**Wall-climbing shot blasting machine: product brief**

**Who and why**
- Contractors who strip old paint and rust from the outside of steel storage tanks. Open blasting from scaffolding is slow, loses the shot and spreads dust.
- They need a machine that climbs the shell, blasts one strip at a time, and catches and reuses its own shot.

**Performance**
- Cleaned strip 270 mm wide; 11 kW of blasting power.
- Climb of 20 m. Blasting speed adjustable from 0.5 to 3 m/min; the full climb without blasting in under 3 minutes.
- Charge of 30 kg of steel shot, 1.0 to 1.5 mm.
- Tanks from 20 m diameter, with weld seams up to 4 mm high.

**Limits**
- The part on the wall: at most 400 kg empty, 800 mm wide, 850 mm deep without its hose, and 1.7 m tall.
- One person can roll it about on the ground.

**Fits to**
- The customer's roof trolley: four holes for M12, 600 × 110 mm apart.
- The customer's dust filter on the ground: 120 mm hose, 0.03 bar suction.
- Site supply: 380 V three-phase, 12.5 kW in all, and air at 6 bar.

**Safety**
- Shot stops within 1 s if power, air or contact with the wall is lost.
- No single failure in whatever holds the machine up may drop it.

**Duty and upkeep**
- Full shifts outdoors, in abrasive dust; electrics to IP54.
- Trash is cleared from the shot without tools. Wear parts are changed on site with hand tools.

**Business**
- 60 machines a year, built to order.
- Middle of the market: cost matters, but downtime on a tank costs the buyer more.
- We are a general machinery builder with fabrication, machining, moulding and paint shops, and the usual outside foundries, forges, heat treaters and rubber suppliers.

# The design

**What the wall asks for**

I budget 360 kg for the head. With 30 kg of shot it weighs 390 × 9.81 = 3.8 kN. The shot stream pushes it off the wall with an estimated 220 N. It must also stand on the ground, cross seams and survive a broken rope.

**Getting up the wall**

1. *Hang the head; don't drive it.* A magnetic crawler at friction 0.5 and a safety factor of 2 needs 3.8 / 0.5 × 2 = 15 kN of magnet pull. Ropes carry the 3.8 kN directly. The winch sits on the roof trolley, because its 120 kg would take the head to 480 kg.
2. *Winch.* A bought twin-rope unit for 700 kg. At the ropes' 88 mm radius the head needs 3.8 kN × 0.088 = 334 N m of the drum's 600. The rest covers hose and leads. At 96°/s it lifts 8.8 m/min.
3. *Lifting point.* A bail pivots on the hopper sides, and two threaded stays set its lean. This puts the eye about 360 mm from the wall, near the estimated centre of mass, so that the head hangs upright.
4. *Staying on the wall.* Suction over the 408 × 286 mm mouth gives at most 0.117 m² × 3,000 Pa = 350 N. Four switched permanent magnets add an estimated 150 N each. Against these stand the recoil and about 150 N from the seal. Slotted shelves reset the magnets' 6 mm gap to the tank's curve, which bulges 255² / 20,000 = 3.3 mm between the upper casters.

**Throwing and catching the shot**

5. *Let the rebound return it.* A bucket elevator needs another drive. Rising 0.4 m takes only √(2 × 9.81 × 0.4) = 2.8 m/s, and the shot arrives far faster. The wheel's plane tilts up 25°, so the shot rebounds into a duct above, meets a deflector and falls through a screen into the hopper.
6. *Belt drive.* Straight radial blades throw at up to 1.4 times tip speed, and I want 70 to 80 m/s. A wheel on the two-pole motor's own shaft would need a diameter of 355 mm. Pulleys of 160 and 90 mm turn a 200 mm wheel at 2,930 × 160 / 90 = 5,210 rpm, 54.5 m/s at the tip. The motor stands beside the wheel, which also keeps the head short.
7. *Torque and bearings.* The motor gives 36 N m, which is 20 N m at the wheel. Belt pull is 11,000 / 24.5 = 450 N over three belts. With twice that on the shaft, the lower 6308 bearing sees about 1.9 kN, good for over 30,000 h by load.
8. *No rubbing seal at the spindle.* A hardened collar stands 6 mm above the housing floor, in a groove under the wheel. Running gaps there are at least 3 mm, two grains. Filter air drawn up inside the collar holds shot back, and a greased labyrinth lies below.
9. *Wear surfaces.* Floor, roof and mouth plate are 450 HB plate. Cast 42CrMo4 liners, hardened to 52 HRC, stand at the wheel's sides and back. Their screws enter from outside, so no head lies in the shot. Blades, impeller and control cage are investment cast in tool steel O1 and hardened.

**Metering and stopping it**

10. *Butterfly valve, 54 mm bore.* Its rubber-edged disc gives way to a trapped grain. A 40 mm air cylinder opens it, and a clamp collar on the rod meters the flow. Without power, the air valve drives the butterfly shut.
11. *Shut without air.* A torsion spring of 4.5 mm wire gives 240° × 29.9 N mm = 7.2 N m when shut, against an estimated 4.9 from shot, friction and the cylinder's seals. Wire of 4 mm would give 4.5, too little for a safety stop. Opening needs 9.9 + 4.9 = 14.8 N m. The cylinder gives 620 N × 42.4 mm × cos 45° = 18.6 at the ends of its stroke; a 32 mm one would give 11.7. A quick-exhaust valve vents it at its port, since over 20 m of tube to the cabinet may vent too slowly to shut it within 1 s.

**Keeping dust in**

12. *Seal.* Rubber skirts at the top and sides stand 8 mm proud. A bottom brush admits an estimated 0.15 m³/s, which rises through the 14 mm between sill and wall at 0.15 / (0.014 × 0.392) = 27 m/s and carries stray shot back.
13. *Wall sensors.* Two, above and below the mouth, are set at 10 mm and trip at 15. A 4 mm seam under a caster row lifts them by at most 3.7 mm, to 13.7. A standard sensor of this range is only sure to 0.81 × 15 = 12.2 mm, so seams may stop work; a closer setting or a narrower trip band must be worked out before release.

**The joint between hopper and wheel frame**

14. Everything below the hopper hangs from one flange with four M10 screws. Taking the whole 3.5 kN empty head, 0.277 m outboard of the upper pair, the lower pair carries 3.5 × 0.277 / 0.151 = 6.4 kN, or 3.2 kN a screw. Proof load is about 34 kN.

**Making sixty a year**

- Sixty a year doesn't pay for press tools. The frame, hopper and bail are mostly laser-cut plate, folded where needed, welded and painted. The spreader is rectangular tube with plate lugs welded on.
- Housing liners are sand cast, since their thick curved shapes would waste plate. The bearing housing is cast iron, with both seats turned in one chucking.
- Spindle, hub, wheel disc, cover and valve body are turned.
- The deflector is 6 mm wear plate, bent to a 30 mm inside radius to avoid cracking.
- Bought: motor, winch, bearings, belts, pulleys, casters, magnets, sensors, cylinder, toggle clamps, hose and shackles.

**Hose and leads**

- A sling from the motor's eye carries the hanging hose, so its loop at the spigot stays slack. A mesh grip carries the motor lead.
- Magnet and sensor leads run outside the blast chamber to a junction box on the leg. The head's power, signals and air meet in one plug on the ground; the winch has its own socket.

**Putting it together, and opening it on site**

1. Weld and paint the frames.
2. Fit the liners and rear lid, then the complete spindle unit from below.
3. Fit wheel, blades, cover, cage and impeller from above.
4. Fit motor, belts and guard.
5. Equip the hopper and bolt it to the flange.
6. Add bail, casters, magnets, seal, hose and ropes.

For service, the rubber sleeve under the valve folds away. With the spout and impeller out, the cage lifts clear with 4 mm to spare. The screen is a drawer behind two toggle clamps.

**Against the brief**

The second sling, the arrester's own anchor, the screwed-in liners with their taller housing and the ground cabinet called for below aren't in the model that follows yet; it can't be released without them.

- 270 mm strip: the mouth opens 286 mm; the pattern is to be tested.
- 11 kW and 380 V: met by the wheel motor's rating. 12.5 kW in all: missed if both motors run at full load, since their ratings of 11 + 1.5 kW are shaft power and leave nothing for losses. So while the wheel runs, the inverter holds the winch to 3 m/min, where lifting takes 3.8 × 3 / 60 = 0.19 kW. The wheel motor is of class IE3, at least 91.2% efficient, and takes 11 / 0.912 = 12.1 kW. That leaves 0.2 kW. The wheel motor's lead, over 20 m of 6 mm² copper at about 0.07 Ω a core, takes 3 × 22² × 0.07 = 0.1 kW of it. The other 0.1 kW must cover the winch's losses, its fan and the cabinet; their makers' figures must be added up before release, and the total measured. If it's over, the buyer must be asked for a larger supply.
- 20 m climb: met, with 2.8 turns of rope left on the drum.
- 0.5 to 3 m/min: met by the winch's range of 0.5 to 9 m/min. Full climb: met, 2.3 minutes.
- 30 kg of shot: about 34 kg fits under the screen by estimate; to be tested.
- Seams and curve: magnets clear a 4 mm seam by 2 mm once reset; holding force is to be tested. The wall sensors may stop work at a seam until their setting or trip band is worked out.
- 400 kg: 360 budgeted, to be weighed.
- Size: met by the head itself, at about 730 mm wide with the ground casters turned out, 760 deep and 1,480 tall. The spreader that hangs above it is 838 mm wide, and its top shackles reach about 1,770 mm. If the buyer counts it, both limits are missed, and beam and bail must shrink.
- Rolling by hand: two swivel and two rigid casters; to be tested. On uneven ground a lower wall caster may carry about 200 kg, hence its 300 kg rating.
- Trolley and hose connections: met, with four 13.5 mm holes 600 × 110 mm apart and a 120 mm spigot. Whether 0.03 bar draws 0.15 m³/s through over 20 m of hose is to be worked out. Air: the cylinder is sized for 6 bar, but the site's supply connects at the ground cabinet, which is still to be designed.
- Shot stop: 60 mm at 100 mm/s takes 0.6 s with air, plus the delay in over 20 m of tube; the whole stop, with air and by spring alone, is to be tested. The air valve and safety relay that trigger it belong in the same cabinet.
- No single failure: missed. A fall arrester and separate sling back up ropes, spreader and bail, but they hold the hopper. The wheel frame still depends on the flange joint. A second sling must run from the arrester's rope to the wheel frame, past hopper and flange; its eye and slack are to be worked out. The arrester also sits in the winch's frame, whose failure would drop both; it needs its own anchor on the trolley, to be agreed with the buyer.
- Full shifts: bearing load life of over 30,000 h is 15 years at 2,000 h; the shielded bearings' grease life is to be worked out. Wear life is to be tested.
- IP54: motor IP54, junction box IP65; the rest is to be tested.
- Screen without tools: met by the drawer's two hand clamps. Wear parts with hand tools: met for blades, impeller, cage, collar and liners; missed for the welded wear plate, such as floor, roof and mouth. These need screwed-in liners too, and a taller housing to keep the wheel's gaps; the added weight is to be worked out.
- Cost: not costed.

The weakest margin is the wall sensors', which a 4 mm seam may trip. Then comes the site's power, with 0.2 kW to spare for all losses but the wheel motor's. Next comes the valve. A return spring 10% too strong still leaves the cylinder 18.6 − 15.8 = 2.8 N m at full opening, but the 4.9 N m that the spring must beat is an estimate, to be tested with shot.

design.py (build123d, millimetres) builds the pieces and their assembly, and ends with product, the parts list, where each made piece names the folder of its shop programs. Its other words: bodies: what moves as one, the first standing still; joins: how the copies of a body hold; joints: a tree, each at 0 in the pose drawn; after: joints that move first; holds_by: the pair that keeps a setting, or hand, or load; stops: copies that meet at the end of a range; loops: pins that close a linkage; couples: gears, screws, belts and cables; springs: their two ends; cables: drawn only; order: each copy with the way it comes from, and how far; show: about six seconds of the product at work; stands: false if it is held, hung or bolted down; mounted: what a wall, door or bench holds; comes_out: pulls right out; carries: the load of its use; yearly: how many are made in a year; spec: the ratings, loads, sizes and flows of such a product; drives: what moves each axis; tools: tool points with their payload. Part 1 of 4:

FILE: design.py
"""Wall-climbing shot blaster: one 200 mm wheel, 11 kW, 270 mm wide, hung from a twin-rope winch."""
from math import asin, atan2, cos, degrees, dist, pi, radians, sin, sqrt, tan

from build123d import *


# ---------------------------------------------------------------- frames
# HEAD: x along the wall, y toward it, z up, from the middle of the mouth on the wall.
# DRIVE leans with motor and wheel: its y is called v, its z (along their shafts) w.
HANG = 1200  # mouth above the ground
TILT = 25
HEAD = Pos(0, 0, HANG)
DRIVE = HEAD * Rot(TILT, 0, 0)
SIDES = (1, -1)
PLATE, HEAVY, WEAR, SKIN = 10, 12, 8, 4  # plate thicknesses
EDGE_BREAK = 0.3  # on both faces of the plates whose edges lie open to the hand
SINK = 2.24  # a countersink's diameter in thread diameters, ISO 10642
CLEAR = {4: 4.5, 5: 5.5, 6: 6.6, 8: 9, 10: 11, 12: 13.5, 20: 21}  # clearance holes, ISO 273


def step(point, length, angle):
    """The point that lies so far from another, at that angle."""
    return point[0] + length * cos(radians(angle)), point[1] + length * sin(radians(angle))


def heading(start, end):
    return degrees(atan2(end[1] - start[1], end[0] - start[0]))


def upright(v, w):
    """A point of DRIVE as (y, z) of HEAD."""
    return step(step((0, 0), v, TILT), w, TILT + 90)


def v_at(y, w):
    """Where the level w of DRIVE meets the plane y of HEAD."""
    return (y + w * sin(radians(TILT))) / cos(radians(TILT))


def ring(pcd, count, start=45):
    return [step((0, 0), pcd / 2, start + 360 * k / count) for k in range(count)]


def row(pitch, count):
    return [pitch * (k - (count - 1) / 2) for k in range(count)]


def mirrored(half):
    """An outline that is symmetric about x = 0, from its right half."""
    return [*half, *[(-x, y) for x, y in reversed(half)]]


# ---------------------------------------------------------------- wheel housing (DRIVE)
HALF = 165
INNER = HALF - PLATE
FLOOR_W, ROOF_W, BACK_V = -100, -10, -382
ROOM_W = (FLOOR_W + HEAVY, ROOF_W - PLATE)
MID_W = sum(ROOM_W) / 2
WHEEL_V, BELT_CENTRES = -262, 332
MOTOR_V = WHEEL_V - BELT_CENTRES
MOUTH_Y = -80
FLOOR_BORE, ROOF_BORE = 110, 204  # a stepped mandrel holds them in line, and their rims within 0.5 of their distance, while the housing is welded
UNIT_HOLES, COVER_HOLES = ring(136, 4), ring(222, 4)
POST = 25
POST_X = INNER - POST / 2
LID_TOP_W, LUG_X, LUG_HOLE_W, BACK_SCREW_X = 24, 65, 8, 35
LINER_BOLT_V = -152
# The liners stand 4 clear of floor and roof, for 1.5 of the casting's scatter and 2 of the welded housing's; their backs are relieved for the 5 mm fillet welds.
LINER_HIGH, LINER_DRAFT, LINER_RELIEF = 60, 1, 6
LINER_PEG, LINER_PEG_V, PEG_HOLE = (8, 12), -270, (10, 16)  # keeps a side liner level on its screw
LINER_V, LINER_HEAD_X, LINER_FACE, LINER_LAP = (-298, -134), 108, INNER - 12, (120, -278)
LINER_R, LINER_WALL, LINER_PAD = 107, 11, WHEEL_V - BACK_V
CLEAN_OUT, CLEAN_OUT_AT = 18, (45, -88)  # a plug on the low side of the floor lets out the shot that lies there after a stop

# ---------------------------------------------------------------- frame (DRIVE)
BASE_W = -291
UNDER_W = BASE_W - HEAVY
BASE_V = (-752, -330)
LEG_V = BACK_V - PLATE
BASE_HALF = HALF + PLATE
MOTOR_W = BASE_W + HEAVY
MOTOR_BOLTS, MOTOR_TRAVEL = [(138 * i, 110 * j) for i in SIDES for j in SIDES], (-13, 20)  # to take up the belts, and to fit them
JACK_W = MOTOR_W + 7
BOX_AT, BOX_HOLES = (-330, -175), (-60, 60)  # junction box on the far leg
EARTH_AT, MOTOR_EARTH, PLATE_EARTH = (-80, -200), (-135, 0), (-80, 144)  # earth screws in leg web, motor flange and motor plate
LEAD, LEAD_HOLE, LEAD_RING, RING_GROMMET = 6, 12, (21, 25, 14), 16
CROSSING = (BACK_V + PLATE + LEAD_RING[1] / 2, -245)  # where the near lower magnet's lead crosses the frame
GUARD_HALF, GUARD_V, GUARD_W, GUARD_SHEET, GUARD_CORNER_GAP = 120, (-694, -205), -397, 2, 0.4
GUARD_POSTS = [(88 * i, v) for i in SIDES for v in (-668, -410)]
GUARD_POST_D, GUARD_POST_LONG = 18, UNDER_W - GUARD_W - 2 * GUARD_SHEET

# ---------------------------------------------------------------- casters
CASTER_D, CASTER_HIGH, CASTER_PLATE, CASTER_TRAIL = 100, 130, (80, 100, 4), 32
CASTER_HOLES = [(25 * i, 37.5 * j) for i in SIDES for j in SIDES]
AXLE_Z = CASTER_HIGH - CASTER_D / 2
FORK_HALF, SWIVEL_SHEET, RIGID_SHEET = 22, 3, 4  # the wall casters have heavy forks, since the lower two carry most of the parked head
SPACER = 20
ARM_Y = -CASTER_HIGH - SPACER - PLATE
UPPER_X, UPPER_Z, LOWER_X, LOWER_Z, ARM_TIP, UPPER_ARM_Z = 255, 270, 246, -458, 41, (190, 321)
GROUND_X, GROUND_V, GROUND_W, GROUND_TURN = 282, -738, -346, 20

# ---------------------------------------------------------------- mouth and seal (HEAD)
MOUTH_HALF, MOUTH_Z = 204, (-160, 126)
OPENING_HALF, OPENING_Z = 143, (-134, 100)
SILL_LONG = 58  # it ends 14 off the wall
RIM_DEEP, SKIRT, STRIP, STRIP_WIDE, STRIP_LIP, STRIP_LIP_WIDE = 45, 6, 2, 44, 15, 15
SKIRT_PROUD, SKIRT_SET, SKIRT_CLAMPED = 8, 4, SKIRT - 0.8  # bent back by the wall, so that it follows seams; setting either way; under the strip
SEAL_Y, SEAL_SCREW_Y, SEAL_MID_Z, SEAL_HIGH = -78, -54, -10, 320
SIDE_SCREWS, CROSS_SCREWS = row(72, 4), row(80, 5)
# Skirts shut the mouth at the top and the sides. The air comes in through a brush at the bottom and rises at 27 m/s between the sill and the wall, nearly twice what lifts the shot.
BRUSH_FLANGE, BRUSH_CHANNEL, BRISTLES = 3, (-46, -36), (4, 10)

# ---------------------------------------------------------------- magnets and wall sensors, clear of the shot (HEAD
MAGNET, POLE, MAGNET_GAP, MAGNET_HOLES, MAGNET_LEAD = (80, 110, 66), (28, 6, 58), 6, (-70, -95), (-25, 52)
MAGNET_FEET, SHELF_WIDE, MAGNET_SET = ((60, 302), (170, -441)), 50, 8  # a slot in each shelf sets the gap to the tank's curve and seams
# Four magnets of about 150 N and 350 N of suction keep the casters on the wall against 220 N of recoil, 150 N of the seal and the pull of hose and leads.
SENSOR, SENSOR_Z, SENSOR_GAP, SENSOR_NUT, SENSOR_BRACKET = (30, 80), 215, 10, (36, 5), (50, 5, -50, 262)  # bracket: wide, thick, y of its face, z of its top
# One sensor stands above the mouth and one below it. Either trips at 15, when its end has lifted by 5: the seal has then lifted by 4 of its 8.
LOWER_SENSOR_Z, LOWER_SENSOR_ROOT = -300, -205  # its bracket laps the far leg
LOWER_SENSOR = HEAD * Pos(-INNER, 0, LOWER_SENSOR_Z) * Rot(0, -90, 0) * Pos(0, 0, -SENSOR_BRACKET[3])

# ---------------------------------------------------------------- rebound duct (HEAD)
FLANGE_AT, FLANGE_LEAN, FLANGE_HALF = (-180, 62), 42, 172
GASKET, FLANGE_GAP = 3, 2  # foam, squeezed down to four steel stops
FLANGE = HEAD * Pos(0, *FLANGE_AT) * Rot(FLANGE_LEAN, 0, 0)
FLANGE_TOP = 2 * PLATE + FLANGE_GAP
FLANGE_BOLTS = [(142, 131), (-142, 131), (60, -20), (-60, -20)]
FLANGE_DOWELS = [(100 * i, 131) for i in SIDES]  # each flange has one dowel pressed in, and a hole for the other's
THROAT, REBOUND_HALF = 112, 152
REBOUND_FOOT = upright(-115, ROOF_W)
LIP_LONG = (MOUTH_Y - step(FLANGE_AT, THROAT, FLANGE_LEAN)[0]) / sin(radians(FLANGE_LEAN))
REBOUND_BOLT = (-102, 62)
DUCT_LINER_HALF, DUCT_LINER_X, DUCT_LINER_BOLT, FLOOR_LINER, ROOF_LINER = 142, 128, 85, (3, 143), (3, 175)  # both come out through the mouth
DUCT_LINER_HOLES = [(DUCT_LINER_X * i, DUCT_LINER_BOLT) for i in SIDES]


def on_flange(along, above):
    return step(step(FLANGE_AT, along, FLANGE_LEAN), above, FLANGE_LEAN + 90)


# ---------------------------------------------------------------- hopper (HEAD; inside faces)
HOPPER_OUT, HOPPER_SIDE = 164, 8  # the sides carry the bail
HOPPER_HALF = HOPPER_OUT - HOPPER_SIDE
CREASE, FRONT_TOP, BACK_FOOT, NOTCH_Z, KNEE_Z = (-516, 119), (-542, 430), (-313, 91), 160, 266
CREST_Z = 205  # high enough to keep the charge in when the head is parked
LID_SLOPE, LID_LONG = -7.5, 290
BACK_TOP = step(FRONT_TOP, LID_LONG, LID_SLOPE)
LID = HEAD * Pos(0, *FRONT_TOP) * Rot(LID_SLOPE, 0, 0)
RIM, RIM_OVER, LID_SHEET = 8, 12, 6
RIM_LAND, FILL_HALF, FILL_Y, LID_FOAM, LID_GAP = 14, 116, 126, 5, 3.5  # the opening lies outboard of the deflector, over the screen
LID_HOOK, LID_TRAVEL, HANDLE, HANDLE_Y = (16, 4), 130, (120, 36, 8, 16), 30  # handle: wide, high, rod, bend radius
LID_TOP = RIM + LID_GAP + LID_SHEET
LID_STUDS = [(147 * i, LID_LONG / 2) for i in SIDES]
DEFLECTOR, DEFLECTOR_HALF, DEFLECTOR_Y, DEFLECTOR_DEEP, DEFLECTOR_BOLTS = 6, FILL_HALF - 2, FILL_Y + 4, 175, [(80 * i, 190) for i in SIDES]
DEFLECTOR_BEND = 5 * DEFLECTOR  # inside radius, which 450 HB plate bears both across and along its rolling direction
OUTLET_HALF, OUTLET_W, OUTLET_BORE = 56, 128, 60
OUTLET_FRONT, OUTLET_BACK = upright(WHEEL_V - OUTLET_HALF, OUTLET_W), upright(WHEEL_V + OUTLET_HALF, OUTLET_W)
DUCT_FLOOR = (on_flange(0, FLANGE_TOP), (BACK_FOOT[0] + SKIN, CREST_Z))
DUCT_ROOF = (on_flange(THROAT - WEAR, FLANGE_TOP), (BACK_TOP[0], KNEE_Z))
FRONT_LEAN = heading(CREASE, FRONT_TOP)

# ---------------------------------------------------------------- screen drawer (HEAD)
# The trash screen is a drawer in the far side. It runs on two rails, under a frame that sheds the shot into it.
SCREEN_Z, SCREEN_FRAME, SCREEN_OPENING, RAIL = 166, 6, (270, 148), (20, 30, 3)  # top of the rails; the rails' angle
SCREEN_SHEET, SCREEN_HALF, SCREEN_HIGH, SCREEN_END, SCREEN_PLAY, SCREEN_SLOT = 2, 80, 24, 146, 1.5, (4, 62)
RAIL_Y, FRAME_Z = SCREEN_HALF + SCREEN_SHEET + SCREEN_PLAY, SCREEN_Z - RAIL[2] + RAIL[1]
SCREEN_FRONT = step(CREASE, (FRAME_Z - CREASE[1]) / sin(radians(FRONT_LEAN)), FRONT_LEAN)[0]
SCREEN_Y = (SCREEN_FRONT + BACK_FOOT[0]) / 2
DRAWER_HALF, DRAWER_Z, DRAWER_X = 102, (155, 204), -HOPPER_OUT - LID_GAP
DRAWER_SLOT_Z, DRAWER_HANDLE, DRAWER_TRAVEL = (SCREEN_Z - 1, FRAME_Z), (90, *HANDLE[1:]), 330
TOGGLE_Y, TOGGLE_Z, TOGGLE_STRIP = (SCREEN_Y + 86, SCREEN_Y - 66), 138, (116, 148)  # two toggle clamps hold it shut
TOGGLE_BASE, TOGGLE_HOLES, TOGGLE_PIVOT, TOGGLE_REACH = (34, (-20, 10), 2.5), [(11.5 * i, y) for i in SIDES for y in (-13, 3)], 16, 37

# ---------------------------------------------------------------- dust duct and hose
DUST_LEAN, DUST_SHEET, DUST_DEEP, DUST_HIGH, DUST_HALF = 28.5, 3, 76, 372, (134, 49)
DUST_FOOT = step(step(CREASE, 94, FRONT_LEAN), SKIN, FRONT_LEAN + 90)
DUST = HEAD * Pos(0, *DUST_FOOT) * Rot(DUST_LEAN, 0, 0)
DUST_BACK_LOW = DUST_DEEP / tan(radians(DUST_LEAN + 90 - FRONT_LEAN))
DUST_CAP, HOSE_BORE, SPIGOT_LONG = 4, 120, 70
HOSE_D, HOSE_CUFF_D, HOSE_RIB = 136, 127, 18
HOSE_RUNS = ((70, 0), (620, 169.5), (1160, 0), (200, -20), (340, 0))  # length and turn
HOSE_LONG = sum(run for run, _ in HOSE_RUNS)
HOSE = DUST * Pos(0, DUST_DEEP / 2, DUST_HIGH + DUST_CAP)
CUFF = 54
STRAP_AT, STRAP_WIDE, STRAP_RING = 2250, 50, (HOSE_D / 2 + 12, 0, -34)  # a strap hangs the hose's whole length from the motor's eye, so that its loop stays slack

# ---------------------------------------------------------------- bail, stays, spreader, winch
PIVOT_AT, BAIL_LEAN, BAIL_X, BAIL_WIDE, PAD = (-262, 153), 10, 205, 64, 6
BAIL = HEAD * Pos(0, *PIVOT_AT) * Rot(BAIL_LEAN, 0, 0)
BOSS_D, BOSS_LONG = 40, BAIL_X - HOPPER_OUT
CROSSBAR, CROSSBAR_S, TUBE_R = 50, 342, 6
ARCH_R, ARCH_S, EYE_R, EYE_S = 95, 480, 50, 487
STAY_BOLTS, STAY_EYE, STAY_EYE_WIDE, STAY_SLEEVE = [(6, 130), (6, 184)], (-48, 165), 14, (26, 46)
STAY_X, STAY_RISE, STAY_LONG, STAY_LUG_AT, STAY_LUG_X = BAIL_X - PLATE - STAY_EYE_WIDE / 2, 22, 280, 178, 225
STAY = BAIL * Pos(0, *STAY_EYE) * Rot(90 - STAY_RISE - BAIL_LEAN, 0, 0)
SHACKLE_JAW, SHACKLE_BOW, SHACKLE_PIN, SHACKLE_LONG, SHACKLE_EAR = 48, 16, 20, 58, 40
BOW_S = EYE_S + EYE_R + sqrt((SHACKLE_JAW / 2) ** 2 - (HEAVY / 2) ** 2)
BOW = HEAD * Pos(0, *step(PIVOT_AT, BOW_S, 90 + BAIL_LEAN))
BEAM, BEAM_LONG, ROPE_X, BEAM_LUG, LUG_R, LUG_BORE = (60, 80), 830, 350, 36, 28, 21
SAFETY_EYE = (-196, 345)  # on the upper arm: a sling from the fall arrester bypasses spreader and bail
PACKER, SAFETY_PACKER = [(22, 32, (SHACKLE_JAW - 1 - lug) / 2) for lug in (HEAVY, PLATE)]
LUG_PIN = BEAM[1] / 2 + BEAM_LUG + (LUG_BORE - SHACKLE_PIN) / 2
SPREADER = BOW * Pos(0, 0, SHACKLE_LONG + LUG_PIN)
DRUM_D, DRUM_LONG, ROPE, ROPE_OUT, ROPE_LONG, HEADROOM = 168, 760, 8, 800, 20000, 460
ROPE_R = (DRUM_D + ROPE) / 2
WINCH = SPREADER * Pos(0, ROPE_R, ROPE_OUT)

# ---------------------------------------------------------------- spindle and wheel (SPINDLE
SPINDLE = DRIVE * Pos(0, WHEEL_V, 0)
WHEEL_D, WHEEL_W, POCKET_D, POCKET_W, BLADES = 200, (-85, -63), 100, -71, 8
DOVETAIL, DOVETAIL_ANGLE, SLOT_END, BLADE_THICK, BLADE_HIGH, BLADE_PLAY = 20, 60, 76, 8, 38, 0.35
WHEEL_HOLES, DRIVE_DOWELS = ring(74, 4, 22.5), ring(74, 2, 67.5)
HUB_SPIGOT, IMPELLER_PILOT, PILOT_PLAY, HUB_TOP, HUB_FLANGE = 46, 22, 0.02, -80, (90, 12)  # ground pilots centre the disc, the plate and the impeller
SHAFT, HUB_SEAT, SEAT, SPINDLE_W = 30, 30.02, 40.01, (-358, HUB_TOP)  # hub 30 n6, bearings 40 k6
UPPER_BEARING, UPPER_BEARING_W = (40, 80, 18), -150  # 6208
LOWER_BEARING, LOWER_BEARING_W = (40, 90, 23), -248  # 6308
HUB_W, SHOULDER_W = UPPER_BEARING_W + UPPER_BEARING[2], LOWER_BEARING_W + LOWER_BEARING[2]
UNIT_D, UNIT_FLANGE, UNIT_W, CAP_THICK, CAP_HOLES = 116, (160, 18), -250, 10, ring(103, 4, 0)
SLEEVE_D, MOTOR_SLEEVE_D = 50, 55
# A hardened collar stands 6 above the floor, in a groove under the disc. Slots from that groove to the rim throw out the shot that lies round it.
# The filter draws air in through six drains and up inside the collar at 22 m/s, more than lifts the shot. No running gap that shot can reach is under 3, two grains.
RUNNING_GAP, WEAR_COLLAR_TOP, WEAR_COLLAR_FOOT, EXPELLER = 3, ROOM_W[0] + 6, (116, 4), 10
DISC_GROOVE, DISC_GROOVE_W = (HUB_FLANGE[0], FLOOR_BORE + 2 * RUNNING_GAP), WEAR_COLLAR_TOP + RUNNING_GAP
# Below that, the flinger's skirt overhangs two steps of a fixed ring, and grease is pressed up between them; what falls past the flinger leaves by the drains on the low side.
RECESS_D, RECESS_W, RING_SEAT, RING_GRIP = 100, -116, (76, 6), 0.07
FLINGER_SEAT, FLINGER_W, LABYRINTH, LABYRINTH_GAP = 54, (-113, WHEEL_W[0] - HUB_FLANGE[1]), ((64, -104), (82, -108)), 1
DRAIN, DRAIN_W, DRAIN_ANGLES, NIPPLE_W = 10, RECESS_W + 5.5, (15, 165, 195, 255, 285, 345), -126
COLLAR = (SLEEVE_D + 6, SLEEVE_D + 10, UNIT_W - CAP_THICK - 2 - UNDER_W)
HUB_KEY, PULLEY_KEY, MOTOR_KEY = (8, 7, 28, -106), (8, 7, 32, -338), (10, 8, 63, -42)  # DIN 6885 A: wide, high, long, middle
KEY_SUNK, KEY_GRIP = {8: 4, 10: 5}, 0.03  # seats P9
PULLEY_W, PULLEY_WIDE, MOTOR_PITCH, WHEEL_PITCH, BELT_ROWS = -360, 40, 160, 90, row(12, 3)  # SPZ grooves, ISO 4183
END_WASHER, LOCK_WASHER, UNIT_WASHER, SLIDE_WASHER, PIVOT_WASHER = 10, (13, 19.5, 2), (10.7, 16.6, 2), (13, 25.4, 3.4), (21.4, 39, 3.4)  # wedge-locking pairs
CENTRE_WASHER = (13.5, 44, 4)  # ISO 7094: no toothed washer bites the hard impeller, so the centre screw goes in with thread locker
# The cage is a cup. Its floor reaches in under the impeller, which stands on a narrow base, so the shot that rides on its wall has no way out but the window.
CAGE_W, CAGE_FLOOR = WHEEL_W[1] + RUNNING_GAP, 4
IMPELLER_D, IMPELLER_W, IMPELLER_BASE, IMPELLER_DOWELS = (74, 66, 54), (WHEEL_W[1], -24), 52, ring(36, 2, 0)
IMPELLER_FLOOR_W = (CAGE_W + CAGE_FLOOR + RUNNING_GAP, -48)
DOWEL_GRIP, DOWEL_PLAY = 0.02, 0.2
IMPELLER_LEAD = 25  # degrees that each slot runs ahead of its blade, so that the shot is laid on the blade's root
IMPELLER_SLOT, WINDOW_W = 13, (CAGE_W + CAGE_FLOOR + 1, IMPELLER_W[1] - 6)
CAGE_D, CAGE_FLANGE, CAGE_WINDOW, CAGE_SET = (94, 80, IMPELLER_BASE + 2 * RUNNING_GAP), (124, 8), 36, -45
COVER_D, COVER_TOP = 238, ROOF_W + 6
CAGE_TOP = COVER_TOP + CAGE_FLANGE[1]
CLAMP_X, CLAMP_HIGH = 74, 24
FEED_BORE, NECK_D, NECK_W, NECK_GRIP = 44, 63.5, (28, 64), 15  # the ends of the spout's and the valve's necks
# The soft sleeve takes up what the two weldments stray. With it folded out, spout, impeller, cage, cover and blades come out under the shut valve.
FEED_SLEEVE = (63, 73, NECK_W[1] - NECK_W[0] + 2 * NECK_GRIP)

# ---------------------------------------------------------------- motor: IEC 132M, flange FF265
MOTOR = DRIVE * Pos(0, MOTOR_V, MOTOR_W) * Rot(0, 0, -45)
MOTOR_FLANGE, MOTOR_SPIGOT, MOTOR_HOLES, MOTOR_SHAFT = (300, 14), 230, ring(265, 4), (38, 80)
CASE_R, COWL_R, COWL_Z, MOTOR_LONG, FINS = 118, 140, 268, 378, 44
TERMINAL, TERMINAL_R, TERMINAL_Z, GLAND_AT, SPARE_ENTRY, MOTOR_EYE_Z = (92, 122), 188, 140, (142, 112), 44, 205

# ---------------------------------------------------------------- shot valve and its cylinder (DRIVE)
VALVE_W, VALVE_D, VALVE_BODY_W, VALVE_HOLES = 99, 110, (80, OUTLET_W - PLATE), ring(94, 4)
VALVE = DRIVE * Pos(0, WHEEL_V, VALVE_W)
VALVE_BORE = 54  # passes about 145 kg of shot a minute when fully open
STEM, STEM_FLATS, BUSH, WIPER, STEM_FLOAT = 14, 10, (20, 20), 7, 0.25
STEM_END, STEM_WASHER = VALVE_BORE / 2 + WIPER + BUSH[1] + STEM_FLOAT, (6.4, 18, 1.6)
# The disc is a rubber ring, which gives way to a grain caught at its rim. Two screws clamp it between steel plates, on a flat of the stem; a steel core limits the squeeze.
DISC_D, DISC, DISC_CORE, DISC_PLATE, DISC_SCREWS = VALVE_BORE - 0.8, 3, (32, 2.5), (45, 2), [(x, 0) for x in row(18, 2)]
DISC_FLAT = (VALVE_BORE - 0.4, 1)  # long, and how far past the axis
CYLINDER_AT, STROKE, CYLINDER_EYE, CYLINDER_BORE, CYLINDER_ROD, CYLINDER_PULL, LEVER = (-409, 271), 60, 16, 40, 14, 620, 8  # pull: N at 6 bar, less the seals' friction
CYLINDER_X = -HOPPER_OUT + CYLINDER_EYE / 2 + 0.2
LEVER_OUT = -CYLINDER_X + LEVER / 2
STEM_TOP = LEVER_OUT - 0.4  # short, so that the washer clamps the lever
TO_VALVE = dist(CYLINDER_AT, (WHEEL_V, VALVE_W))
CYLINDER_AIM = heading(CYLINDER_AT, (WHEEL_V, VALVE_W)) - degrees(asin(STROKE / 2 / TO_VALVE))
CYLINDER_LONG = sqrt(TO_VALVE ** 2 - (STROKE / 2) ** 2) - STROKE / 2
CYLINDER = DRIVE * Pos(CYLINDER_X, *CYLINDER_AT) * Rot(CYLINDER_AIM - 90, 0, 0)
LEVER_PIN = step((0, 0), STROKE / sqrt(2), CYLINDER_AIM - 135)
PORTS, PORT_TIPS, NOSE = (26, 122), (38, 54), 142  # the rod end's port has a quick-exhaust valve
STOP_COLLAR, COLLAR_SCREW_X, COLLAR_SLIT = (CYLINDER_ROD, 30, 10), 10, 1  # clamped further back on the rod, it limits the opening and so meters the shot
# A torsion spring shuts the valve against the shot when the air fails. Its arbor is a fixed tube, which carries the stem's far bush out to the lever.
TUBE_SEAT, TUBE_D, TUBE_NOSE, TUBE_BORE, TUBE_GRIP = VALVE_D / 2 - 2, 35, (26, 8), 15, 0.05
TUBE_END = LEVER_OUT - LEVER - STEM_FLOAT
SPRING_WIRE, SPRING_R, SPRING_PITCH, SPRING_TURNS, SPRING_WOUND = 4.5, 22, 4.7, 17.5, 240 + 90  # degrees from free to shut, and on to open
SPRING_BEND, SPRING_START, SPRING_LEGS, SPRING_SOCKET = 8, 61, (36, LEVER_OUT - 1), (4.9, 13.5)
SPRING_SPOT_D, SPRING_SPOT_X = 8, 48.5  # spot face in the valve body, on which the socket's drill starts square
SPRING_AIM, SPRING_LEAD = CYLINDER_AIM + 45, degrees(atan2(SPRING_BEND, SPRING_R))
SPRING_HOLES = [step((0, 0), dist((0, 0), (SPRING_R, SPRING_BEND)), angle) for angle in (SPRING_AIM + 360 * SPRING_TURNS + 2 * SPRING_LEAD, SPRING_AIM)]  # in the body, in the lever
SPRING_SPOT = (-SPRING_SPOT_X, SPRING_HOLES[0][0], VALVE_W + SPRING_HOLES[0][1])

# ---------------------------------------------------------------- half sections of turned pieces: (diameter, level), anticlockwise
SPINDLE_SECTION = [(0, SPINDLE_W[0]), (SHAFT, SPINDLE_W[0]), (SHAFT, LOWER_BEARING_W + 1), (SEAT, LOWER_BEARING_W + 1), (SEAT, SHOULDER_W), (48, SHOULDER_W),
                   (48, UPPER_BEARING_W), (SEAT, UPPER_BEARING_W), (SEAT, HUB_W - 1), (HUB_SEAT, HUB_W - 1), (HUB_SEAT, SPINDLE_W[1]), (0, SPINDLE_W[1])]
FLINGER_WEB_W = LABYRINTH[0][1] + LABYRINTH_GAP
HUB_SECTION = [(SHAFT, HUB_W), (SLEEVE_D, HUB_W), (SLEEVE_D, FLINGER_WEB_W), (FLINGER_SEAT + RING_GRIP, FLINGER_WEB_W), (FLINGER_SEAT + RING_GRIP, FLINGER_W[1]), (HUB_FLANGE[0], FLINGER_W[1]),
               (HUB_FLANGE[0], WHEEL_W[0]), (HUB_SPIGOT - PILOT_PLAY, WHEEL_W[0]), (HUB_SPIGOT - PILOT_PLAY, HUB_TOP), (SHAFT, HUB_TOP)]
FLINGER_SECTION = [(LABYRINTH[1][0] + LABYRINTH_GAP, FLINGER_W[0]), (HUB_FLANGE[0], FLINGER_W[0]), (HUB_FLANGE[0], FLINGER_W[1]), (FLINGER_SEAT, FLINGER_W[1]), (FLINGER_SEAT, FLINGER_WEB_W),
                   *[(LABYRINTH[i][0] + LABYRINTH_GAP, LABYRINTH[j][1] + LABYRINTH_GAP) for i, j in ((0, 0), (0, 1), (1, 1))]]
RING_SECTION = [(SLEEVE_D + LABYRINTH_GAP, RECESS_W - RING_SEAT[1]), (RING_SEAT[0] + RING_GRIP, RECESS_W - RING_SEAT[1]), (RING_SEAT[0] + RING_GRIP, RECESS_W), (LABYRINTH[1][0], RECESS_W),
                LABYRINTH[1], (LABYRINTH[0][0], LABYRINTH[1][1]), LABYRINTH[0], (SLEEVE_D + LABYRINTH_GAP, LABYRINTH[0][1])]
WEAR_COLLAR_W, WEAR_COLLAR_D, WEAR_COLLAR_BORE = FLOOR_W - WEAR_COLLAR_FOOT[1], FLOOR_BORE - 0.8, HUB_FLANGE[0] + 2 * RUNNING_GAP
WEAR_COLLAR_SECTION = [(WEAR_COLLAR_BORE, WEAR_COLLAR_W), (WEAR_COLLAR_FOOT[0] - 0.3, WEAR_COLLAR_W), (WEAR_COLLAR_FOOT[0] - 0.3, FLOOR_W), (WEAR_COLLAR_D, FLOOR_W),
                       (WEAR_COLLAR_D, WEAR_COLLAR_TOP), (WEAR_COLLAR_BORE, WEAR_COLLAR_TOP)]
UNIT_SECTION = [(LOWER_BEARING[1], UNIT_W), (UNIT_D, UNIT_W), (UNIT_D, FLOOR_W - UNIT_FLANGE[1]), (UNIT_FLANGE[0], FLOOR_W - UNIT_FLANGE[1]), (UNIT_FLANGE[0], FLOOR_W),
                (WEAR_COLLAR_FOOT[0], FLOOR_W), (WEAR_COLLAR_FOOT[0], WEAR_COLLAR_W), (RECESS_D, WEAR_COLLAR_W), (RECESS_D, RECESS_W), (RING_SEAT[0], RECESS_W), (RING_SEAT[0], HUB_W + 2),
                (UPPER_BEARING[1], HUB_W + 2), (UPPER_BEARING[1], UPPER_BEARING_W - 4), (82, UPPER_BEARING_W - 4), (82, SHOULDER_W), (LOWER_BEARING[1], SHOULDER_W)]
CAP_SECTION = [(SLEEVE_D + 1, UNIT_W - CAP_THICK), (UNIT_D, UNIT_W - CAP_THICK), (UNIT_D, UNIT_W), (LOWER_BEARING[1] - 0.1, UNIT_W), (LOWER_BEARING[1] - 0.1, LOWER_BEARING_W),
               (80, LOWER_BEARING_W), (80, UNIT_W - 1), (SLEEVE_D + 1, UNIT_W - 1)]
WHEEL_SECTION = [(HUB_SPIGOT, WHEEL_W[0]), (WHEEL_D, WHEEL_W[0]), (WHEEL_D, WHEEL_W[1]), (POCKET_D, WHEEL_W[1]), (POCKET_D, POCKET_W), (HUB_SPIGOT, POCKET_W)]
CENTRING_W = (HUB_TOP + 1, IMPELLER_FLOOR_W[1] - 2)
CENTRING_SECTION = [(13, CENTRING_W[0]), (HUB_SPIGOT - PILOT_PLAY, CENTRING_W[0]), (HUB_SPIGOT - PILOT_PLAY, POCKET_W), (POCKET_D - 0.1, POCKET_W), (POCKET_D - 0.1, IMPELLER_W[0]),
                    (IMPELLER_PILOT - PILOT_PLAY, IMPELLER_W[0]), (IMPELLER_PILOT - PILOT_PLAY, CENTRING_W[1]), (13, CENTRING_W[1])]
COVER_SECTION = [(CAGE_D[0] + 0.6, ROOM_W[1]), (ROOF_BORE - 0.8, ROOM_W[1]), (ROOF_BORE - 0.8, ROOF_W), (COVER_D, ROOF_W), (COVER_D, COVER_TOP), (CAGE_D[0] + 0.6, COVER_TOP)]
SPOUT_SECTION = [(FEED_BORE, IMPELLER_W[1] + 5), (CAGE_D[1] - 0.8, IMPELLER_W[1] + 5), (CAGE_D[1] - 0.8, CAGE_TOP), (96, CAGE_TOP), (96, CAGE_TOP + 6), (NECK_D, CAGE_TOP + 6), (NECK_D, NECK_W[0]),
                 (VALVE_BORE, NECK_W[0]), (FEED_BORE, CAGE_TOP)]
VALVE_SECTION = [(VALVE_BORE, NECK_W[1]), (NECK_D, NECK_W[1]), (NECK_D, VALVE_BODY_W[0]), (VALVE_D, VALVE_BODY_W[0]), (VALVE_D, VALVE_BODY_W[1]), (OUTLET_BORE - 0.6, VALVE_BODY_W[1]),
                 (OUTLET_BORE - 0.6, VALVE_BODY_W[1] + 4), (VALVE_BORE, VALVE_BODY_W[1] + 4)]
SPINDLE_SLEEVE_SECTION = [(SHAFT + 0.1, PULLEY_W + PULLEY_WIDE), (SLEEVE_D, PULLEY_W + PULLEY_WIDE), (SLEEVE_D, LOWER_BEARING_W), (SHAFT + 0.1, LOWER_BEARING_W)]
MOTOR_SLEEVE_SECTION = [(MOTOR_SHAFT[0] + 0.1, PULLEY_W + PULLEY_WIDE), (MOTOR_SLEEVE_D, PULLEY_W + PULLEY_WIDE), (MOTOR_SLEEVE_D, MOTOR_W), (MOTOR_SHAFT[0] + 0.1, MOTOR_W)]
GUARD_POST_SECTION = [(0, 0), (GUARD_POST_D, 0), (GUARD_POST_D, GUARD_POST_LONG), (0, GUARD_POST_LONG)]
STEM_SECTION = [(0, -STEM_END), (STEM, -STEM_END), (STEM, STEM_TOP), (0, STEM_TOP)]
TUBE_SECTION = [(TUBE_BORE, VALVE_BORE / 2 + WIPER), (BUSH[0] + TUBE_GRIP, VALVE_BORE / 2 + WIPER), (BUSH[0] + TUBE_GRIP, TUBE_SEAT), (TUBE_D, TUBE_SEAT), (TUBE_D, TUBE_END - TUBE_NOSE[1]),
                (TUBE_NOSE[0], TUBE_END - TUBE_NOSE[1]), (TUBE_NOSE[0], TUBE_END), (BUSH[0], TUBE_END), (BUSH[0], TUBE_END - BUSH[1]), (TUBE_BORE, TUBE_END - BUSH[1])]
LEAD_IN = 0.6  # on every outside corner of a turned piece
TAP_PITCH = {4: 0.7, 5: 0.8, 6: 1, 8: 1.25, 10: 1.5, 12: 1.75, 18: 1.5, 20: 2.5, 30: 1.5}  # M18 and M30 are the fine threads of a plug and a sensor
SPINDLE_TAP, POST_TAP, STEM_TAPS = (12, 28), (8, 20), ((6, 18), (6, 18))  # thread, depth


def broken(section, edge=LEAD_IN):
    """A half section as (radius, level), with a chamfer at each outside corner."""
    points, out = [Vector(d / 2, z) for d, z in section], []
    for before, here, after in zip(points[-1:] + points, points, points[1:] + points[:1]):
        a, b = (here - before).normalized(), (after - here).normalized()
        out += [here - a * edge, here + b * edge] if here.X > 0 and a.cross(b).Z > 0.99 else [here]
    return [(p.X, p.Y) for p in out]


def turn(points):
    """Feature: revolves a half section about z."""
    with BuildSketch(Plane.XZ) as half:
        Polygon(*points, align=None)
    revolve(half.sketch, Axis.Z)


def corner(diameter, level):
    """The round edge of that diameter at that level."""
    return [e for e in edges().filter_by(GeomType.CIRCLE) if abs(2 * e.radius - diameter) + abs(e.arc_center.Z - level) < 1e-3]


def holes(places, diameter):
    """Sketch feature: round holes."""
    with Locations(*places):
        Circle(diameter / 2, mode=Mode.SUBTRACT)


def span(x, y, radius=0, mode=Mode.ADD):
    """Sketch feature: a rectangle between two values of x and two of y."""
    with Locations((sum(x) / 2, sum(y) / 2)):
        if radius:
            RectangleRounded(x[1] - x[0], y[1] - y[0], radius, mode=mode)
        else:
            Rectangle(x[1] - x[0], y[1] - y[0], mode=mode)


def slots(places, ends, wide):
    """Sketch feature: slots along y, each between two distances from its place."""
    with Locations(*[(x, y + sum(ends) / 2) for x, y in places]):
        SlotCenterToCenter(abs(ends[1] - ends[0]), wide, rotation=90, mode=Mode.SUBTRACT)


def block(x, y, z, mode=Mode.ADD):
    """Feature: a box between two values on each axis."""
    with Locations((sum(x) / 2, sum(y) / 2, sum(z) / 2)):
        Box(x[1] - x[0], y[1] - y[0], z[1] - z[0], mode=mode)


def rod(start, way, diameter, length, mode=Mode.ADD):
    """Feature: a cylinder that runs from a point along a direction."""
    with Locations(Plane(start, z_dir=way)):
        Cylinder(diameter / 2, length, align=(Align.CENTER, Align.CENTER, Align.MIN), mode=mode)


def tapped(start, way, thread, depth):
    """Feature: a blind tapped hole, drilled three pitches deeper and ending in the drill's point."""
    core, end = (thread - TAP_PITCH[thread]) / 2, depth + 3 * TAP_PITCH[thread]
    plane = Plane(start, z_dir=way)
    with BuildSketch(Plane(start, x_dir=plane.x_dir, z_dir=-plane.y_dir)) as half:
        Polygon((0, 0), (thread / 2, 0), (thread / 2, depth), (core, depth), (core, end), (0, end + 0.6 * core), align=None)
    revolve(half.sketch, Axis(start, way), mode=Mode.SUBTRACT)


def drilled(start, way, diameter, depth):
    """Feature: a blind hole that ends in the drill's point."""
    rod(start, way, diameter, depth, Mode.SUBTRACT)
    with Locations(Plane(Vector(start) + Vector(way) * depth, z_dir=way)):
        Cone(diameter / 2, 0, 0.3 * diameter, align=(Align.CENTER, Align.CENTER, Align.MIN), mode=Mode.SUBTRACT)


def countersunk(start, way, thread, depth):
    """Feature: a clearance hole for an ISO 10642 head."""
    with Locations(Plane(start, z_dir=-Vector(way))):
        CounterSinkHole(CLEAR[thread] / 2, SINK * thread / 2, depth, 90)


def facet(corners):
    return Face(Wire.make_polygon([Vector(c) for c in corners]))


def folded(facets, thickness, radius):
    """Sheet folded along the edges that its facets share. The corners of each run anticlockwise, seen from the side where the metal lies."""
    sharp = [[Vector(c) for c in f] for f in facets]
    normals, flats, folds = [(f[1] - f[0]).cross(f[2] - f[1]).normalized() for f in sharp], list(sharp), []

    def trimmed(corners, origin, way):
        out = []
        for a, b in zip(corners, corners[1:] + corners[:1]):
            da, db = (a - origin).dot(way), (b - origin).dot(way)
            out += [a] * (da > 0) + ([a + (b - a) * (da / (da - db))] if da * db < 0 else [])
        return out

    for j, second in enumerate(sharp):
        for i, first in enumerate(sharp[:j]):
            for a, b in zip(first, first[1:] + first[:1]):
                along = (b - a).normalized()
                if sum((c - a).cross(along).length < 1e-6 for c in second) == 2:
                    into = (normals[i].cross(along), along.cross(normals[j]))
                    angle, outward = normals[i].get_angle(normals[j]), into[1].dot(normals[i]) < 0
                    reach = radius if outward else radius + thickness
                    lines = [a + way * reach * tan(radians(angle / 2)) for way in into]
                    flats[i], flats[j] = trimmed(flats[i], lines[0], into[0]), trimmed(flats[j], lines[1], into[1])
                    folds.append((i, j, along, lines, angle, reach * (-1 if outward else 1)))
    solids = [Solid.extrude(facet(f), n * thickness) for f, n in zip(flats, normals)]
    for i, j, along, lines, angle, reach in folds:
        ends = [[(c - line).dot(along) for c in flats[k] if (c - line).cross(along).length < 1e-6] for k, line in zip((i, j), lines)]
        a, b = lines[0] + along * max(map(min, ends)), lines[0] + along * min(map(max, ends))
        edge = facet([a, b, b + normals[i] * thickness, a + normals[i] * thickness])
        solids.append(Solid.revolve(edge, angle, Axis(a + normals[i] * reach, normals[i].cross(normals[j]))))
    return solids[0].fuse(*solids[1:], tol=1e-5)


def strake(start, end, half, half_end=None):
    """A facet across x between two (y, z) points; its metal lies to the left of the way from start to end."""
    return [(-half, *start), (half, *start), (half_end or half, *end), (-(half_end or half), *end)]


def facing(frame, at, way):
    """The place of a round piece whose z points along a direction."""
    return frame * Plane(at, z_dir=way).location


def leaning(frame, start, end):
    """The place of a plate whose y runs from one (y, z) point toward another."""
    return frame * Pos(0, *start) * Rot(heading(start, end), 0, 0)


# ================================================================ wheel housing
def make_housing_side():
    with BuildPart() as part:
        with BuildSketch(Plane.YZ):
            Polygon((BACK_V, FLOOR_W), (v_at(MOUTH_Y, FLOOR_W), FLOOR_W), (v_at(MOUTH_Y, ROOF_W), ROOF_W), (BACK_V, ROOF_W), align=None)
            holes([(LINER_BOLT_V, MID_W)], CLEAR[10])
        extrude(amount=PLATE / 2, both=True)
    return part.part


def make_housing_floor():
    with BuildPart() as part:
        with BuildSketch():
            span((-INNER, INNER), (BACK_V - WHEEL_V, v_at(MOUTH_Y, FLOOR_W) - WHEEL_V))
            holes([(0, 0)], FLOOR_BORE)
            holes(UNIT_HOLES, 10)
            holes([CLEAN_OUT_AT], CLEAN_OUT)
        extrude(amount=HEAVY)
    return part.part


def make_housing_roof():
    with BuildPart() as part:
        with BuildSketch():
            span((-INNER, INNER), (BACK_V - WHEEL_V, v_at(MOUTH_Y, ROOM_W[1]) - WHEEL_V))
            holes([(0, 0)], ROOF_BORE)
            holes(COVER_HOLES, 8)
        extrude(amount=PLATE)
    return part.part


def make_corner_post():
    with BuildPart() as part:
        Box(POST, POST, ROOM_W[1] - ROOM_W[0])
        rod((0, -POST / 2, 0), (0, 1, 0), 10, POST, Mode.SUBTRACT)
    return part.part


def make_lid_lug():
    with BuildPart() as part:
        with BuildSketch(Plane.XZ):
            span((-12, 12), (ROOF_W, LID_TOP_W - 2))
            fillet(vertices().group_by(Axis.Y)[-1], 6)
            holes([(0, LUG_HOLE_W)], 10)
        extrude(amount=-HEAVY)
    return part.part


REAR_LID_HOLES = [(x * i, w) for x, w in ((POST_X, MID_W), (LUG_X, LUG_HOLE_W)) for i in SIDES]


def make_rear_lid():
    with BuildPart() as part:
        with BuildSketch(Plane.XZ):
            span((-HALF, HALF), (FLOOR_W + 1, LID_TOP_W), 6)
            holes(REAR_LID_HOLES, CLEAR[10])
            holes([(BACK_SCREW_X * i, MID_W) for i in SIDES], CLEAR[10])
        extrude(amount=PLATE)
    return part.part

# Every liner is tapped, and is drawn flat against its wall by screws whose heads are outside, clear of the shot.
def liner_casting(hand):  # hatchet-shaped; its tail laps the back liner
    with BuildPart() as part:
        with BuildSketch():
            Polygon((INNER, LINER_V[0]), (INNER, LINER_V[1]), (LINER_FACE, LINER_V[1]), (LINER_FACE, -195), (LINER_HEAD_X, -248), (LINER_HEAD_X, LINER_LAP[1] + 0.4), LINER_LAP,
                    (LINER_LAP[0], LINER_V[0]), align=None)
            fillet([p for p in vertices() if LINER_LAP[1] + 1 < p.Y < LINER_V[1]], 30)
            fillet([p for p in vertices() if tuple(p)[:2] == LINER_LAP], 3)
        extrude(amount=LINER_HIGH / 2, both=True)
        with BuildPart(mode=Mode.INTERSECT):
            with BuildSketch(Plane.YZ.offset(INNER - LINER_RELIEF)) as parting:
                span(LINER_V, (-LINER_HIGH / 2, LINER_HIGH / 2), LINER_RELIEF + 2)
            extrude(parting.sketch, amount=60, dir=(-1, 0, 0), taper=LINER_DRAFT)
            extrude(parting.sketch, amount=LINER_RELIEF, dir=(1, 0, 0), taper=45)
        if hand < 0:
            mirror(about=Plane.YZ, mode=Mode.REPLACE)
    return part.part


def make_near_liner(hand=1):
    casting = liner_casting(hand)
    with BuildPart() as part:
        add(casting)
        rod((LINER_FACE * hand, LINER_BOLT_V, 0), (hand, 0, 0), 10, INNER - LINER_FACE, Mode.SUBTRACT)
        drilled((INNER * hand, LINER_PEG_V, 0), (-hand, 0, 0), *PEG_HOLE)
    return part.part


def make_far_liner():
    return make_near_liner(-1)


def back_liner_casting(stock=2):
    pad = -LINER_PAD - stock
    with BuildPart() as part:
        with BuildSketch():
            Circle(LINER_R + LINER_WALL)
            Polygon((0, pad), (50, pad), (90, -76), (0, -76), align=None)
            Circle(LINER_R, mode=Mode.SUBTRACT)
            span((0.5, HALF), (pad, LINER_LAP[1] - WHEEL_V - 2), mode=Mode.INTERSECT)
        extrude(amount=LINER_HIGH / 2, both=True, taper=LINER_DRAFT)
    return part.part


def make_back_liner():  # one half, which turns out round the wheel and past the motor
    casting = back_liner_casting()
    with BuildPart() as part:
        add(casting)
        split(bisect_by=Plane.XZ.offset(LINER_PAD), keep=Keep.BOTTOM)
        rod((BACK_SCREW_X, -LINER_PAD, 0), (0, 1, 0), 10, 2 * LINER_WALL + 3, Mode.SUBTRACT)
    return part.part


def make_wheel_cover():
    with BuildPart() as part:
        turn(broken(COVER_SECTION))
        with BuildSketch(Plane.XY.offset(COVER_TOP)):
            with Locations(*COVER_HOLES):
                Circle(CLEAR[8] / 2)
            with Locations(*[(CLAMP_X * i, 0) for i in SIDES]):
                Circle(8 / 2)
        extrude(amount=ROOM_W[1] - COVER_TOP, mode=Mode.SUBTRACT)
    return part.part


# ================================================================ frame
def make_near_leg(wiring=()):
    foot = [(v_at(ARM_Y, w), w) for w in (BASE_W, -392)]
    with BuildPart() as part:
        with BuildSketch(Plane.YZ):
            with BuildLine():
                Polyline(*foot, (-388, -392), (-440, -325), (-440, UNDER_W), (LEG_V, UNDER_W), (LEG_V, FLOOR_W), (-218, FLOOR_W))
                RadiusArc((-218, FLOOR_W), (-324, -272), -600)
                Line((-324, -272), foot[0])
            make_face()
            for place, diameter in wiring:
                holes([place], diameter)
        extrude(amount=PLATE / 2, both=True)
    return part.part


def make_far_leg():  # carries the junction box
    return make_near_leg([*[((BOX_AT[0], BOX_AT[1] + w), 5) for w in BOX_HOLES], (CROSSING, LEAD_HOLE)])


def make_leg_web():
    with BuildPart() as part:
        with BuildSketch(Plane.XZ):
            span((-INNER, INNER), (BASE_W, FLOOR_W))
            holes([(0, JACK_W)], 12)
            holes([EARTH_AT], 6)
        extrude(amount=-PLATE)
    return part.part


def make_base_plate():
    with BuildPart() as part:
        with BuildSketch():
            Polygon(*mirrored([(BASE_HALF - 60, BASE_V[0]), (BASE_HALF, BASE_V[0] + 8), (BASE_HALF, LEG_V), (INNER, LEG_V), (INNER, BASE_V[1])]), align=None)
            holes([(0, WHEEL_V)], UNIT_FLANGE[0] + 8)
            slots([(0, MOTOR_V)], MOTOR_TRAVEL, MOTOR_SLEEVE_D + 9)
            with Locations((0, MOTOR_V)):
                holes(MOTOR_BOLTS, 12)
            holes(GUARD_POSTS, 8)
        extrude(amount=-HEAVY)
    return part.part


def make_bracket():
    with BuildPart() as part:
        with BuildSketch(Plane.YZ):
            Polygon((-748, BASE_W), (-412, BASE_W), (-380, -266), (-380, FLOOR_W + 2), (-455, FLOOR_W + 2), (-756, -226), align=None)
            fillet([p for p in vertices() if p.X < -450 and p.Y > BASE_W], 25)
            with BuildSketch(mode=Mode.SUBTRACT):
                Polygon((-636, -251), (-436, -247), (-438, -138), (-640, -221), align=None)
                fillet(vertices().group_by(Axis.X)[:2], 14)
                fillet(vertices().sort_by(Axis.X)[-2:], 5)
            holes([(-709, -247)], 42)
        extrude(amount=PLATE / 2, both=True)
    return part.part


def make_outrigger():
    with BuildPart() as part:
        with BuildSketch():
            Polygon((-134, -4), (-42, -52), (44, -52), (44, 52), (-42, 52), (-134, 68), align=None)
            fillet(vertices().group_by(Axis.X)[-1], 8)
            holes(CASTER_HOLES, CLEAR[8])
        extrude(amount=HEAVY / 2, both=True)
    return part.part


def make_lower_arm():
    root = INNER - LOWER_X
    with BuildPart() as part:
        with BuildSketch(Plane.XZ):
            Polygon((root, -52), (ARM_TIP, -52), (ARM_TIP, 52), (root, 62), align=None)
            fillet(vertices().group_by(Axis.X)[-1], 5)
            holes(CASTER_HOLES, CLEAR[8])
        extrude(amount=PLATE / 2, both=True)
    return part.part


def make_arm_gusset():
    long = LOWER_X + ARM_TIP - HALF - 4
    with BuildPart() as part:
        with BuildSketch():
            Polygon((0, 0), (0, -85), (8, -85), (long, -6), (long, 0), align=None)
        extrude(amount=WEAR / 2, both=True)
    return part.part


def make_lead_ring():
    return make_tube(*LEAD_RING)


def make_magnet_shelf():
    with BuildPart() as part:
        with BuildSketch():
            span((-SHELF_WIDE / 2, SHELF_WIDE / 2), (ARM_Y + PLATE + MAGNET_GAP, MAGNET_HOLES[0] + 22))
            fillet(vertices().group_by(Axis.Y)[-1], 10)
            slots([(0, 0)], (MAGNET_HOLES[1] - MAGNET_SET, MAGNET_HOLES[0] + MAGNET_SET), CLEAR[8])
        extrude(amount=-WEAR)
    return part.part


def make_caster_spacer():
    with BuildPart() as part:
        with BuildSketch():
            Rectangle(*CASTER_PLATE[:2])
            holes(CASTER_HOLES, CLEAR[8])
        extrude(amount=-SPACER)
    return part.part


# ================================================================ mouth, seal and lower rebound duct
def make_mouth_plate():
    with BuildPart() as part:
        with BuildSketch(Plane.XZ):
            span((-MOUTH_HALF, MOUTH_HALF), MOUTH_Z)
            span((-OPENING_HALF, OPENING_HALF), OPENING_Z, 10, Mode.SUBTRACT)
        extrude(amount=-PLATE)
    return part.part


def make_sill():  # it slopes like the housing's floor, so that spent shot runs back
    with BuildPart() as part:
        block((WEAR - MOUTH_HALF, MOUTH_HALF - WEAR), (0, SILL_LONG), (-WEAR, 0))
    return part.part


# The bars, skirts and strips of the seal lie along x, with y as in HEAD and z outward.
def make_side_bar(ends=(MOUTH_Z[0] - SEAL_MID_Z, MOUTH_Z[1] - SEAL_MID_Z), screws=SIDE_SCREWS):
    with BuildPart() as part:
        with BuildSketch():
            span(ends, (MOUTH_Y + PLATE, MOUTH_Y + PLATE + RIM_DEEP))
            holes([(x, SEAL_SCREW_Y) for x in screws], 6)
        extrude(amount=-WEAR)
    return part.part


def make_cross_bar():
    return make_side_bar((WEAR - MOUTH_HALF, MOUTH_HALF - WEAR), CROSS_SCREWS)


def make_side_skirt(half=SEAL_HIGH / 2, screws=SIDE_SCREWS):
    with BuildPart() as part:
        with BuildSketch():
            span((-half, half), (SEAL_Y, SKIRT_PROUD))
            slots([(x, SEAL_SCREW_Y) for x in screws], (-SKIRT_SET, SKIRT_SET), CLEAR[6])
        extrude(amount=SKIRT)
    return part.part


def make_cross_skirt():
    return make_side_skirt(MOUTH_HALF, CROSS_SCREWS)


def make_side_strip(half=SEAL_HIGH / 2, screws=SIDE_SCREWS):
    knee = (SEAL_Y + STRIP_WIDE, 0)
    with BuildPart() as part:
        add(folded([strake((SEAL_Y, 0), knee, half), strake(knee, step(knee, STRIP_LIP_WIDE, STRIP_LIP), half)], STRIP, STRIP))
        with BuildSketch():
            with Locations(*[(x, SEAL_Y) for x in screws]):
                SlotCenterToCenter(2 * (SEAL_SCREW_Y - SEAL_Y + 3), CLEAR[6], rotation=90)
        extrude(amount=STRIP, mode=Mode.SUBTRACT)
    return part.part


def make_cross_strip():
    return make_side_strip(MOUTH_HALF - 2, CROSS_SCREWS)


def make_rebound_side():
    with BuildPart() as part:
        with BuildSketch(Plane.YZ):
            Polygon(REBOUND_FOOT, upright(v_at(MOUTH_Y, ROOF_W), ROOF_W), on_flange(THROAT, -LIP_LONG), on_flange(THROAT, 0), FLANGE_AT, align=None)
            holes([REBOUND_BOLT], CLEAR[8])
        extrude(amount=WEAR / 2, both=True)
    return part.part


def make_rebound_floor():
    with BuildPart() as part:
        with BuildSketch():
            span((-REBOUND_HALF, REBOUND_HALF), (0, dist(REBOUND_FOOT, FLANGE_AT)))
            holes(DUCT_LINER_HOLES, CLEAR[8])
        extrude(amount=-WEAR)
    return part.part


def make_floor_liner(ends=FLOOR_LINER):  # takes the shot as it comes off the wall
    with BuildPart() as part:
        with BuildSketch():
            span((-DUCT_LINER_HALF, DUCT_LINER_HALF), ends, 4)
            holes(DUCT_LINER_HOLES, 8)
        extrude(amount=WEAR)
    return part.part


def make_roof_liner():  # turns the shot into the hopper
    return make_floor_liner(ROOF_LINER)


def make_rebound_lip():
    with BuildPart() as part:
        block((-REBOUND_HALF, REBOUND_HALF), (-WEAR, 0), (-LIP_LONG, 0))
    return part.part


def make_rebound_liner():
    with BuildPart() as part:
        with BuildSketch(Plane.YZ):
            Polygon((-99, -40), (-82, -40), (-82, 96), (-131, 96), (-168, 63), align=None)
            fillet(vertices(), 4)
            holes([REBOUND_BOLT], 8)
        extrude(amount=WEAR / 2, both=True)
    return part.part


def make_duct_flange(thickness=PLATE, hole=CLEAR[10], dowel_holes=(8 - DOWEL_GRIP, 8 + DOWEL_PLAY)):
    with BuildPart() as part:
        with BuildSketch():
            Polygon(*mirrored([(85, -35), (FLANGE_HALF, -12), (FLANGE_HALF, 147)]), align=None)
            fillet(vertices(), 8)
            span((-REBOUND_HALF, REBOUND_HALF), (WEAR, THROAT - WEAR), 5, Mode.SUBTRACT)
            holes(FLANGE_BOLTS, hole)
            for place, diameter in zip(FLANGE_DOWELS, dowel_holes):
                holes([place], diameter)
        extrude(amount=thickness)
    return part.part


def make_flange_gasket():
    return make_duct_flange(GASKET, WASHER[10][1] + 0.6, (CLEAR[8], CLEAR[8]))


# ================================================================ hopper and separator
ROOF_AIM = heading(*DUCT_ROOF)
ROOF_OUT = step(DUCT_ROOF[0], SKIN, ROOF_AIM - 90)
ARM_SEAT = step(ROOF_OUT, (ARM_Y - ROOF_OUT[0]) / cos(radians(ROOF_AIM)), ROOF_AIM)


def make_hopper_side(drawer=False):
    with BuildPart() as part:
        with BuildSketch(Plane.YZ):
            Polygon(step(CREASE, SKIN, FRONT_LEAN + 90), CREASE, BACK_FOOT, (BACK_FOOT[0] + SKIN, BACK_FOOT[1]), (BACK_FOOT[0] + SKIN, NOTCH_Z), DUCT_FLOOR[0],
                    on_flange(THROAT - WEAR + SKIN, FLANGE_TOP), ARM_SEAT, (ARM_Y, 300), (BACK_TOP[0] + SKIN, 285), step(BACK_TOP, SKIN, LID_SLOPE),
                    step(FRONT_TOP, -SKIN, LID_SLOPE), align=None)
            if drawer:
                span((SCREEN_Y - RAIL_Y, SCREEN_Y + RAIL_Y), DRAWER_SLOT_Z, 2, Mode.SUBTRACT)
        extrude(amount=HOPPER_SIDE / 2, both=True)
    return part.part


def make_far_hopper_side():  # with the drawer's slot
    return make_hopper_side(drawer=True)


def make_hopper_front():
    with BuildPart() as part:
        add(folded([strake(OUTLET_FRONT, CREASE, OUTLET_HALF, HOPPER_HALF), strake(CREASE, FRONT_TOP, HOPPER_HALF)], SKIN, 5))
        with BuildSketch(Plane(leaning(Pos(), CREASE, FRONT_TOP))):  # air window into the dust duct
            Polygon(*mirrored([(108, 160), (80, 270)]), align=None)
            fillet(vertices(), 12)
        extrude(amount=SKIN, mode=Mode.SUBTRACT)
    return part.part


def make_hopper_back():
    with BuildPart() as part:
        add(folded([strake((BACK_FOOT[0], CREST_Z), BACK_FOOT, HOPPER_HALF), strake(BACK_FOOT, OUTLET_BACK, HOPPER_HALF, OUTLET_HALF)], SKIN, 5))
    return part.part


def make_duct_roof():
    with BuildPart() as part:
        add(folded([strake((BACK_TOP[0], BACK_TOP[1] - 0.6), DUCT_ROOF[1], HOPPER_HALF), strake(DUCT_ROOF[1], DUCT_ROOF[0], HOPPER_HALF)], SKIN, 10))
        with BuildSketch(Plane(leaning(Pos(), *DUCT_ROOF))):
            with Locations(*DUCT_LINER_HOLES):
                Circle(CLEAR[8] / 2)
        extrude(amount=-SKIN, mode=Mode.SUBTRACT)
    return part.part
